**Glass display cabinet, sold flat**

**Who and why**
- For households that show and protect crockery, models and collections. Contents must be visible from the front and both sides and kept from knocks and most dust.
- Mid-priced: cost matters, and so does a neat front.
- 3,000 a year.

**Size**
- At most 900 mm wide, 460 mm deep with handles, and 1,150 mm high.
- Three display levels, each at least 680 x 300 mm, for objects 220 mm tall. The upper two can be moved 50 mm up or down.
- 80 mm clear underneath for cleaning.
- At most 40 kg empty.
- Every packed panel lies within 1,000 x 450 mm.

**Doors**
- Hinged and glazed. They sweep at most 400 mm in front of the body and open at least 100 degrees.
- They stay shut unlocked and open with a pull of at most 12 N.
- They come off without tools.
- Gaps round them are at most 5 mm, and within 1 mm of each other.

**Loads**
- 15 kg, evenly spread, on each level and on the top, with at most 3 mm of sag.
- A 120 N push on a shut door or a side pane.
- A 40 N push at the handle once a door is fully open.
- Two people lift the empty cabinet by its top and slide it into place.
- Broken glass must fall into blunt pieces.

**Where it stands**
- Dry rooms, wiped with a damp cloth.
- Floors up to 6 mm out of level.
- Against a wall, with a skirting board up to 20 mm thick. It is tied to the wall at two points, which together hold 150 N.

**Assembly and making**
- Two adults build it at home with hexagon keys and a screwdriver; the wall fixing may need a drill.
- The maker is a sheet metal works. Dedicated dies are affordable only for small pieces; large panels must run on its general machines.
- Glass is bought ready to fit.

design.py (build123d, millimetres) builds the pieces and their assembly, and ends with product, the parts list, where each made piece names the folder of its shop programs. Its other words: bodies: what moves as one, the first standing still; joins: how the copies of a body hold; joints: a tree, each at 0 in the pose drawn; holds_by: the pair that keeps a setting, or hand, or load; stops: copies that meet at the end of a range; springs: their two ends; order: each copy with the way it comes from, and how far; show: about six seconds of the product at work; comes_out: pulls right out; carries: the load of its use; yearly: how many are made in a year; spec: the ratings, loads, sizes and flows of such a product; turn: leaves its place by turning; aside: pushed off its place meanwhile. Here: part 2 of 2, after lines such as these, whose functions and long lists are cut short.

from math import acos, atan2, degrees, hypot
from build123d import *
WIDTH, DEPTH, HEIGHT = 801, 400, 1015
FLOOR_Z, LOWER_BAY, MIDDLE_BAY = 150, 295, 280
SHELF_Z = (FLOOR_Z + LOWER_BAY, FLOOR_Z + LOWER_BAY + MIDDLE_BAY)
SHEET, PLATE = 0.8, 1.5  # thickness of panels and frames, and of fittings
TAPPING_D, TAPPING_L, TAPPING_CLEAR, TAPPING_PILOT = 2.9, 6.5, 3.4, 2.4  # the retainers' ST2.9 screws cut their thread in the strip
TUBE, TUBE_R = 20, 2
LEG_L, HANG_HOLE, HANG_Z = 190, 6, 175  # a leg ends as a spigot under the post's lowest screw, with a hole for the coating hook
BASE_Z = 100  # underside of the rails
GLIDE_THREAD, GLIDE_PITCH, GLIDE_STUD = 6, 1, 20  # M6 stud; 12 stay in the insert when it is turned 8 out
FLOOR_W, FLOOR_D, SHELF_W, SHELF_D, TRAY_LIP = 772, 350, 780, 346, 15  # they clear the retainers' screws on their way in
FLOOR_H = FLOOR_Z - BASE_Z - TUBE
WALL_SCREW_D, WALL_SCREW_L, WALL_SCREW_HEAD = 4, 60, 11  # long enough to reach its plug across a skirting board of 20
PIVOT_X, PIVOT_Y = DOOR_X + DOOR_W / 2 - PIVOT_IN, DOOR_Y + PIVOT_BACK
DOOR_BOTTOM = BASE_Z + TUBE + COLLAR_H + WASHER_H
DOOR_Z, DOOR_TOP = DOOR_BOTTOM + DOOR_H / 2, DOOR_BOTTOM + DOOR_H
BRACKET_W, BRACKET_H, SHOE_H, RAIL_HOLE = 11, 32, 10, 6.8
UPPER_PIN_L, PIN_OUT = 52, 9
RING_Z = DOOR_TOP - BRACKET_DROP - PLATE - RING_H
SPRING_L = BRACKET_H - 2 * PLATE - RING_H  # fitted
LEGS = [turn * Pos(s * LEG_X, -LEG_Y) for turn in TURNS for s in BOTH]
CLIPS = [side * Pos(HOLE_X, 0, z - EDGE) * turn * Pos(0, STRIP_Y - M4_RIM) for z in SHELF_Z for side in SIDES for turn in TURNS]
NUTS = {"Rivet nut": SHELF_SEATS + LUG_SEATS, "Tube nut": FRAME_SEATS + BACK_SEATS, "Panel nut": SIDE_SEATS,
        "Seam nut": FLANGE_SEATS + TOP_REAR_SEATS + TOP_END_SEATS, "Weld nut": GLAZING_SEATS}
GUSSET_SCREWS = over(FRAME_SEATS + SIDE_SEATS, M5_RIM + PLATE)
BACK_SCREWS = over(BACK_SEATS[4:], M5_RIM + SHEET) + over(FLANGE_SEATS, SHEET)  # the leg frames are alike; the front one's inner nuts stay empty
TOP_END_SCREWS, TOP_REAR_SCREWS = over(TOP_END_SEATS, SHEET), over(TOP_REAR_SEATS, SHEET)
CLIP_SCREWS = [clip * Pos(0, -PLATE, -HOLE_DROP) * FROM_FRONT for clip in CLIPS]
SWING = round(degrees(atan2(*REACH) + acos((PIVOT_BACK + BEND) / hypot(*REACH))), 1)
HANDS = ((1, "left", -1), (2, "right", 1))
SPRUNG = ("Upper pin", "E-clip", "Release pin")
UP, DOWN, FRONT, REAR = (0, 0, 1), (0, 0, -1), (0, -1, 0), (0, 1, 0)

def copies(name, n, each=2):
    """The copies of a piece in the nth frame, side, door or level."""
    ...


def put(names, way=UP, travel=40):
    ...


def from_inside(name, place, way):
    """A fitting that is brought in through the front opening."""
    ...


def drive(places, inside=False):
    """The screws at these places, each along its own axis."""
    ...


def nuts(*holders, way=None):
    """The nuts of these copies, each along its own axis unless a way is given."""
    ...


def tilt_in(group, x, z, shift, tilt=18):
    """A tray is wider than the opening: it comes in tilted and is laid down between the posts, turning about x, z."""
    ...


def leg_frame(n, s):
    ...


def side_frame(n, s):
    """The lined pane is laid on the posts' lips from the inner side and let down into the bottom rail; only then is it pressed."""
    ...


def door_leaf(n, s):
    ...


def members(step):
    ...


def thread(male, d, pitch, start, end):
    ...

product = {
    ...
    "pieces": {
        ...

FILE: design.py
        "Retainer screw": {"bought": "button head socket tapping screw ST2.9 x 6.5", "material": "steel", "finish": "blackened steel",
                           "threads": thread(True, TAPPING_D, -1.1, 0, -TAPPING_L)},
        "Wall screw": {"bought": "washer head wood screw 4 x 60", "material": "steel", "finish": "blackened steel",
                       "threads": thread(True, WALL_SCREW_D, -1.8, 0, -WALL_SCREW_L)},
        "Wall plug": {"bought": "wall plug 8 x 38", "material": "PA6", "finish": "grey plastic"},  # its slit and barbs are left off

        "Door screw": {"bought": "ISO7045 M4x8", "finish": "blackened steel"},  # bought with a locking patch
    },
    "bodies": {
        "body": ["Cross rail-1"],
        **{f"{hand} door": [c for c in members(door_leaf(n, s)) if not c.startswith(SPRUNG)] for n, hand, s in HANDS},
        **{f"{hand} pin": [f"{name}-{n}" for name in SPRUNG] for n, hand, s in HANDS},
        **{f"foot {n}": [f"Glide-{n}"] for n in range(1, 5)},
    },
    "joins": [
        # MIG welds down both sides of the rail, ground flush; the corner on top stays free for the post
        *[[leg, f"Cross rail-{n}", "weld"] for n in (1, 2) for leg in copies("Leg", n)],
        # short TIG stitches, ground flush where they show
        *[[f"{hand} post-{n}", other, "weld"] for n in (1, 2) for hand, strip in zip(("Right-hand", "Left-hand"), copies("Post strip", n))
          for other in (strip, f"Side bottom rail-{n}")],
        *[[rail, stile, "weld"] for n in (1, 2) for rail in copies("Door rail", n) for stile in copies("Door stile", n)],
        *[[f"Handle-{n}", f"Door stile-{2 * n}", "weld"] for n in (1, 2)],
        *[[f"{name}-{n}", other, "weld"] for n in (1, 2) for name, plate in zip(("Pivot shoe", "Pivot bracket"), copies("Pivot plate", n))
          for other in (plate, f"Door stile-{2 * n - 1}")],  # at the web and at the tips; a jig pin keeps their holes in line
        # spot welds
        *[[f"Pivot plate-{n}", f"Door rail-{n}", "weld"] for n in range(1, 5)],
        *[[f"Stiffener-{n}", panel, "weld"] for n, panel in enumerate(("Floor-1", "Shelf-1", "Shelf-2", "Top-1"), 1)],
        *[[fitting, "Top-1", "weld"] for fitting in ("Catch bracket-1", *copies("Top spigot", 1), *copies("Pivot plate", 3))],
        *[[f"Anchor plate-{n}", f"{hand.title()} back-1", "weld"] for n, hand, s in HANDS],
        # weld nuts are projection welded; rivet nuts are upset by their setting tool after coating
        *[[f"{name}-{i}", holder, "weld" if name in ("Seam nut", "Weld nut") else "crimp"]
          for name, held in NUTS.items() for i, (holder, place) in enumerate(held, 1)],
        *[[f"Release pin-{n}", f"Upper pin-{n}", "press"] for n in (1, 2)],
        *[[f"Tube insert-{n}", f"Leg-{n}", "press"] for n in range(1, 5)],
        *[[edge, pane, "clamp"] for n, pane in enumerate(copies("Side pane", 1) + copies("Door pane", 1), 1)
          for edge in copies("Upright liner", n) + copies("Cross liner", n)],
        *[["Floor-1", rail, "rests"] for rail in copies("Side bottom rail", 1)],
        *[[f"Shelf-{n}", clip, "rests"] for n in (1, 2) for clip in copies("Shelf clip", n, 4)],
    ],
    "joints": [
        # each door is held by two magnets, of which only the upper one is named
        *[{"name": f"{hand} door", "type": "hinge", "on": "body", "moves": f"{hand} door", "at": (s * PIVOT_X, PIVOT_Y, DOOR_BOTTOM),
           "axis": (0, 0, s), "range": (0, SWING), "holds_by": [f"Magnet-{n + 2}", f"Glazing strip-{2 * n}"]} for n, hand, s in HANDS],
        *[{"name": f"{hand} pin", "type": "slide", "on": f"{hand} door", "moves": f"{hand} pin", "at": (s * PIVOT_X, PIVOT_Y, DOOR_TOP),
           "axis": DOWN, "range": (0, PIN_OUT)} for n, hand, s in HANDS],
        # a foot is turned by hand; it levels over its first 8 turns, and the rest only take it out
        *[{"name": f"foot {n}", "type": "screw", "on": "body", "moves": f"foot {n}", "at": leg.position, "axis": DOWN, "pitch": GLIDE_PITCH,
           "range": (0, 360 * (GLIDE_STUD / GLIDE_PITCH + 1)), "comes_out": True} for n, leg in enumerate(LEGS, 1)],
    ],
    "stops": [stop for n, hand, s in HANDS for stop in (
        *[{"joint": f"{hand} door", "at": 0, "between": [f"Glazing strip-{2 * n}", f"Magnet-{m}"]} for m in (n, n + 2)],
        {"joint": f"{hand} door", "at": SWING, "between": [f"Door stile-{2 * n - 1}", "Left-hand post-1" if s > 0 else "Right-hand post-2"]},
        {"joint": f"{hand} pin", "at": 0, "between": [f"E-clip-{n}", f"Pivot bracket-{n}"]},
        {"joint": f"{hand} pin", "at": PIN_OUT, "between": [f"Release pin-{n}", f"Door stile-{2 * n - 1}"]})],
    "springs": [{"copy": f"Pin spring-{n}", "from": [f"{hand} door", (s * PIVOT_X, PIVOT_Y, RING_Z - SPRING_L)],
                 "to": [f"{hand} pin", (s * PIVOT_X, PIVOT_Y, RING_Z)]} for n, hand, s in HANDS],

    "order": [
        # the factory's units, each coated after its welds
        *[unit(n, s) for unit in (leg_frame, side_frame, door_leaf) for n, hand, s in HANDS],
        *[{"group": f"{hand} back", "steps": [put(f"{hand.title()} back-1"), put(f"Anchor plate-{n}", DOWN), *nuts(f"{hand.title()} back-1", way=REAR)]}
          for n, hand, s in HANDS],
        {"group": "floor", "steps": [put("Floor-1"), {**put("Stiffener-1", DOWN), "turn": {"at": (0, 0, FLOOR_Z), "axis": UP, "angle": 18}},
                                     put(copies("Magnet", 1), FRONT), put(copies("Nut", 1), REAR)]},
        *[{"group": f"shelf {n}", "steps": [put(f"Shelf-{n}"), put(f"Stiffener-{n + 1}", DOWN)]} for n in (1, 2)],
        {"group": "top", "steps": [put("Top-1"), put("Stiffener-4", DOWN), put("Catch bracket-1", REAR), put(copies("Top spigot", 1), DOWN),
                                   put(copies("Pivot plate", 3), REAR), *nuts("Top-1", way=FRONT), put(copies("Magnet", 2), FRONT), put(copies("Nut", 2), REAR)]},
        # the buyer's steps; the frame really lies on its back while the gussets are screwed on
        put("@leg frame 1"), put("@leg frame 2"), put("@side 1", UP, LEG_L), put("@side 2", UP, LEG_L),
        put(copies("Gusset", 1, 4), DOWN, BASE_Z), *drive(GUSSET_SCREWS),
        put("@left back", UP, HEIGHT), put("@right back", UP, HEIGHT), *drive(BACK_SCREWS),
        tilt_in("floor", -FLOOR_W / 2 - 2 * TUBE, FLOOR_Z - FLOOR_H / 2, 20),
        put("@top"), *drive(TOP_END_SCREWS, True), *drive(TOP_REAR_SCREWS),
        *[step for n, z in enumerate(SHELF_Z, 1) for step in (
            *[from_inside(f"Shelf clip-{i + 1}", CLIPS[i], UP) for i in range(4 * n - 4, 4 * n)],
            *drive(CLIP_SCREWS[4 * n - 4:4 * n], True), tilt_in(f"shelf {n}", -SHELF_W / 2, z, 15))],
        # the body is levelled where it is to stand, and screwed to the wall from inside
        put(copies("Wall plug", 1), REAR), put(copies("Wall screw", 1), FRONT, DEPTH + WALL_SCREW_L),
        put(copies("Lower pin", 1)), put(copies("Washer", 1)),
        # a door is stood on its lower pin and swung upright while a finger holds the release pin down; it really stands open for this
        *[{"put": [f"@door {n}"], "turn": {"at": (0, PIVOT_Y, DOOR_BOTTOM + PLATE + SHOE_H / 2), "axis": (1, 0, 0), "angle": 1.5},
           "path": [(0, 0, 15), (0, -100, 0)],
           "aside": {f"{name}-{n}": (0, 0, -PIN_OUT) for name in SPRUNG}} for n in (1, 2)],
    ],
    "show": [{"move": {"right door": 105}, "seconds": 1.5}, {"move": {"left door": 105}, "seconds": 1.5},
             {"move": {"left door": 0}, "seconds": 1.5}, {"move": {"right door": 0}, "seconds": 1.5}],
    "carries": [{"on": [panel], "newtons": 200} for panel in ("Floor-1", "Shelf-1", "Shelf-2", "Top-1")],
    "spec": {"size": (WIDTH, DEPTH, HEIGHT), "grams": 33000,  # without the handles and what lies in the wall
             # the pull on the two wall screws; the wall is left out, and the cabinet stands free
             "loads": [{"on": plate, "newtons": 100, "way": REAR} for plate in copies("Anchor plate", 1)]},
}
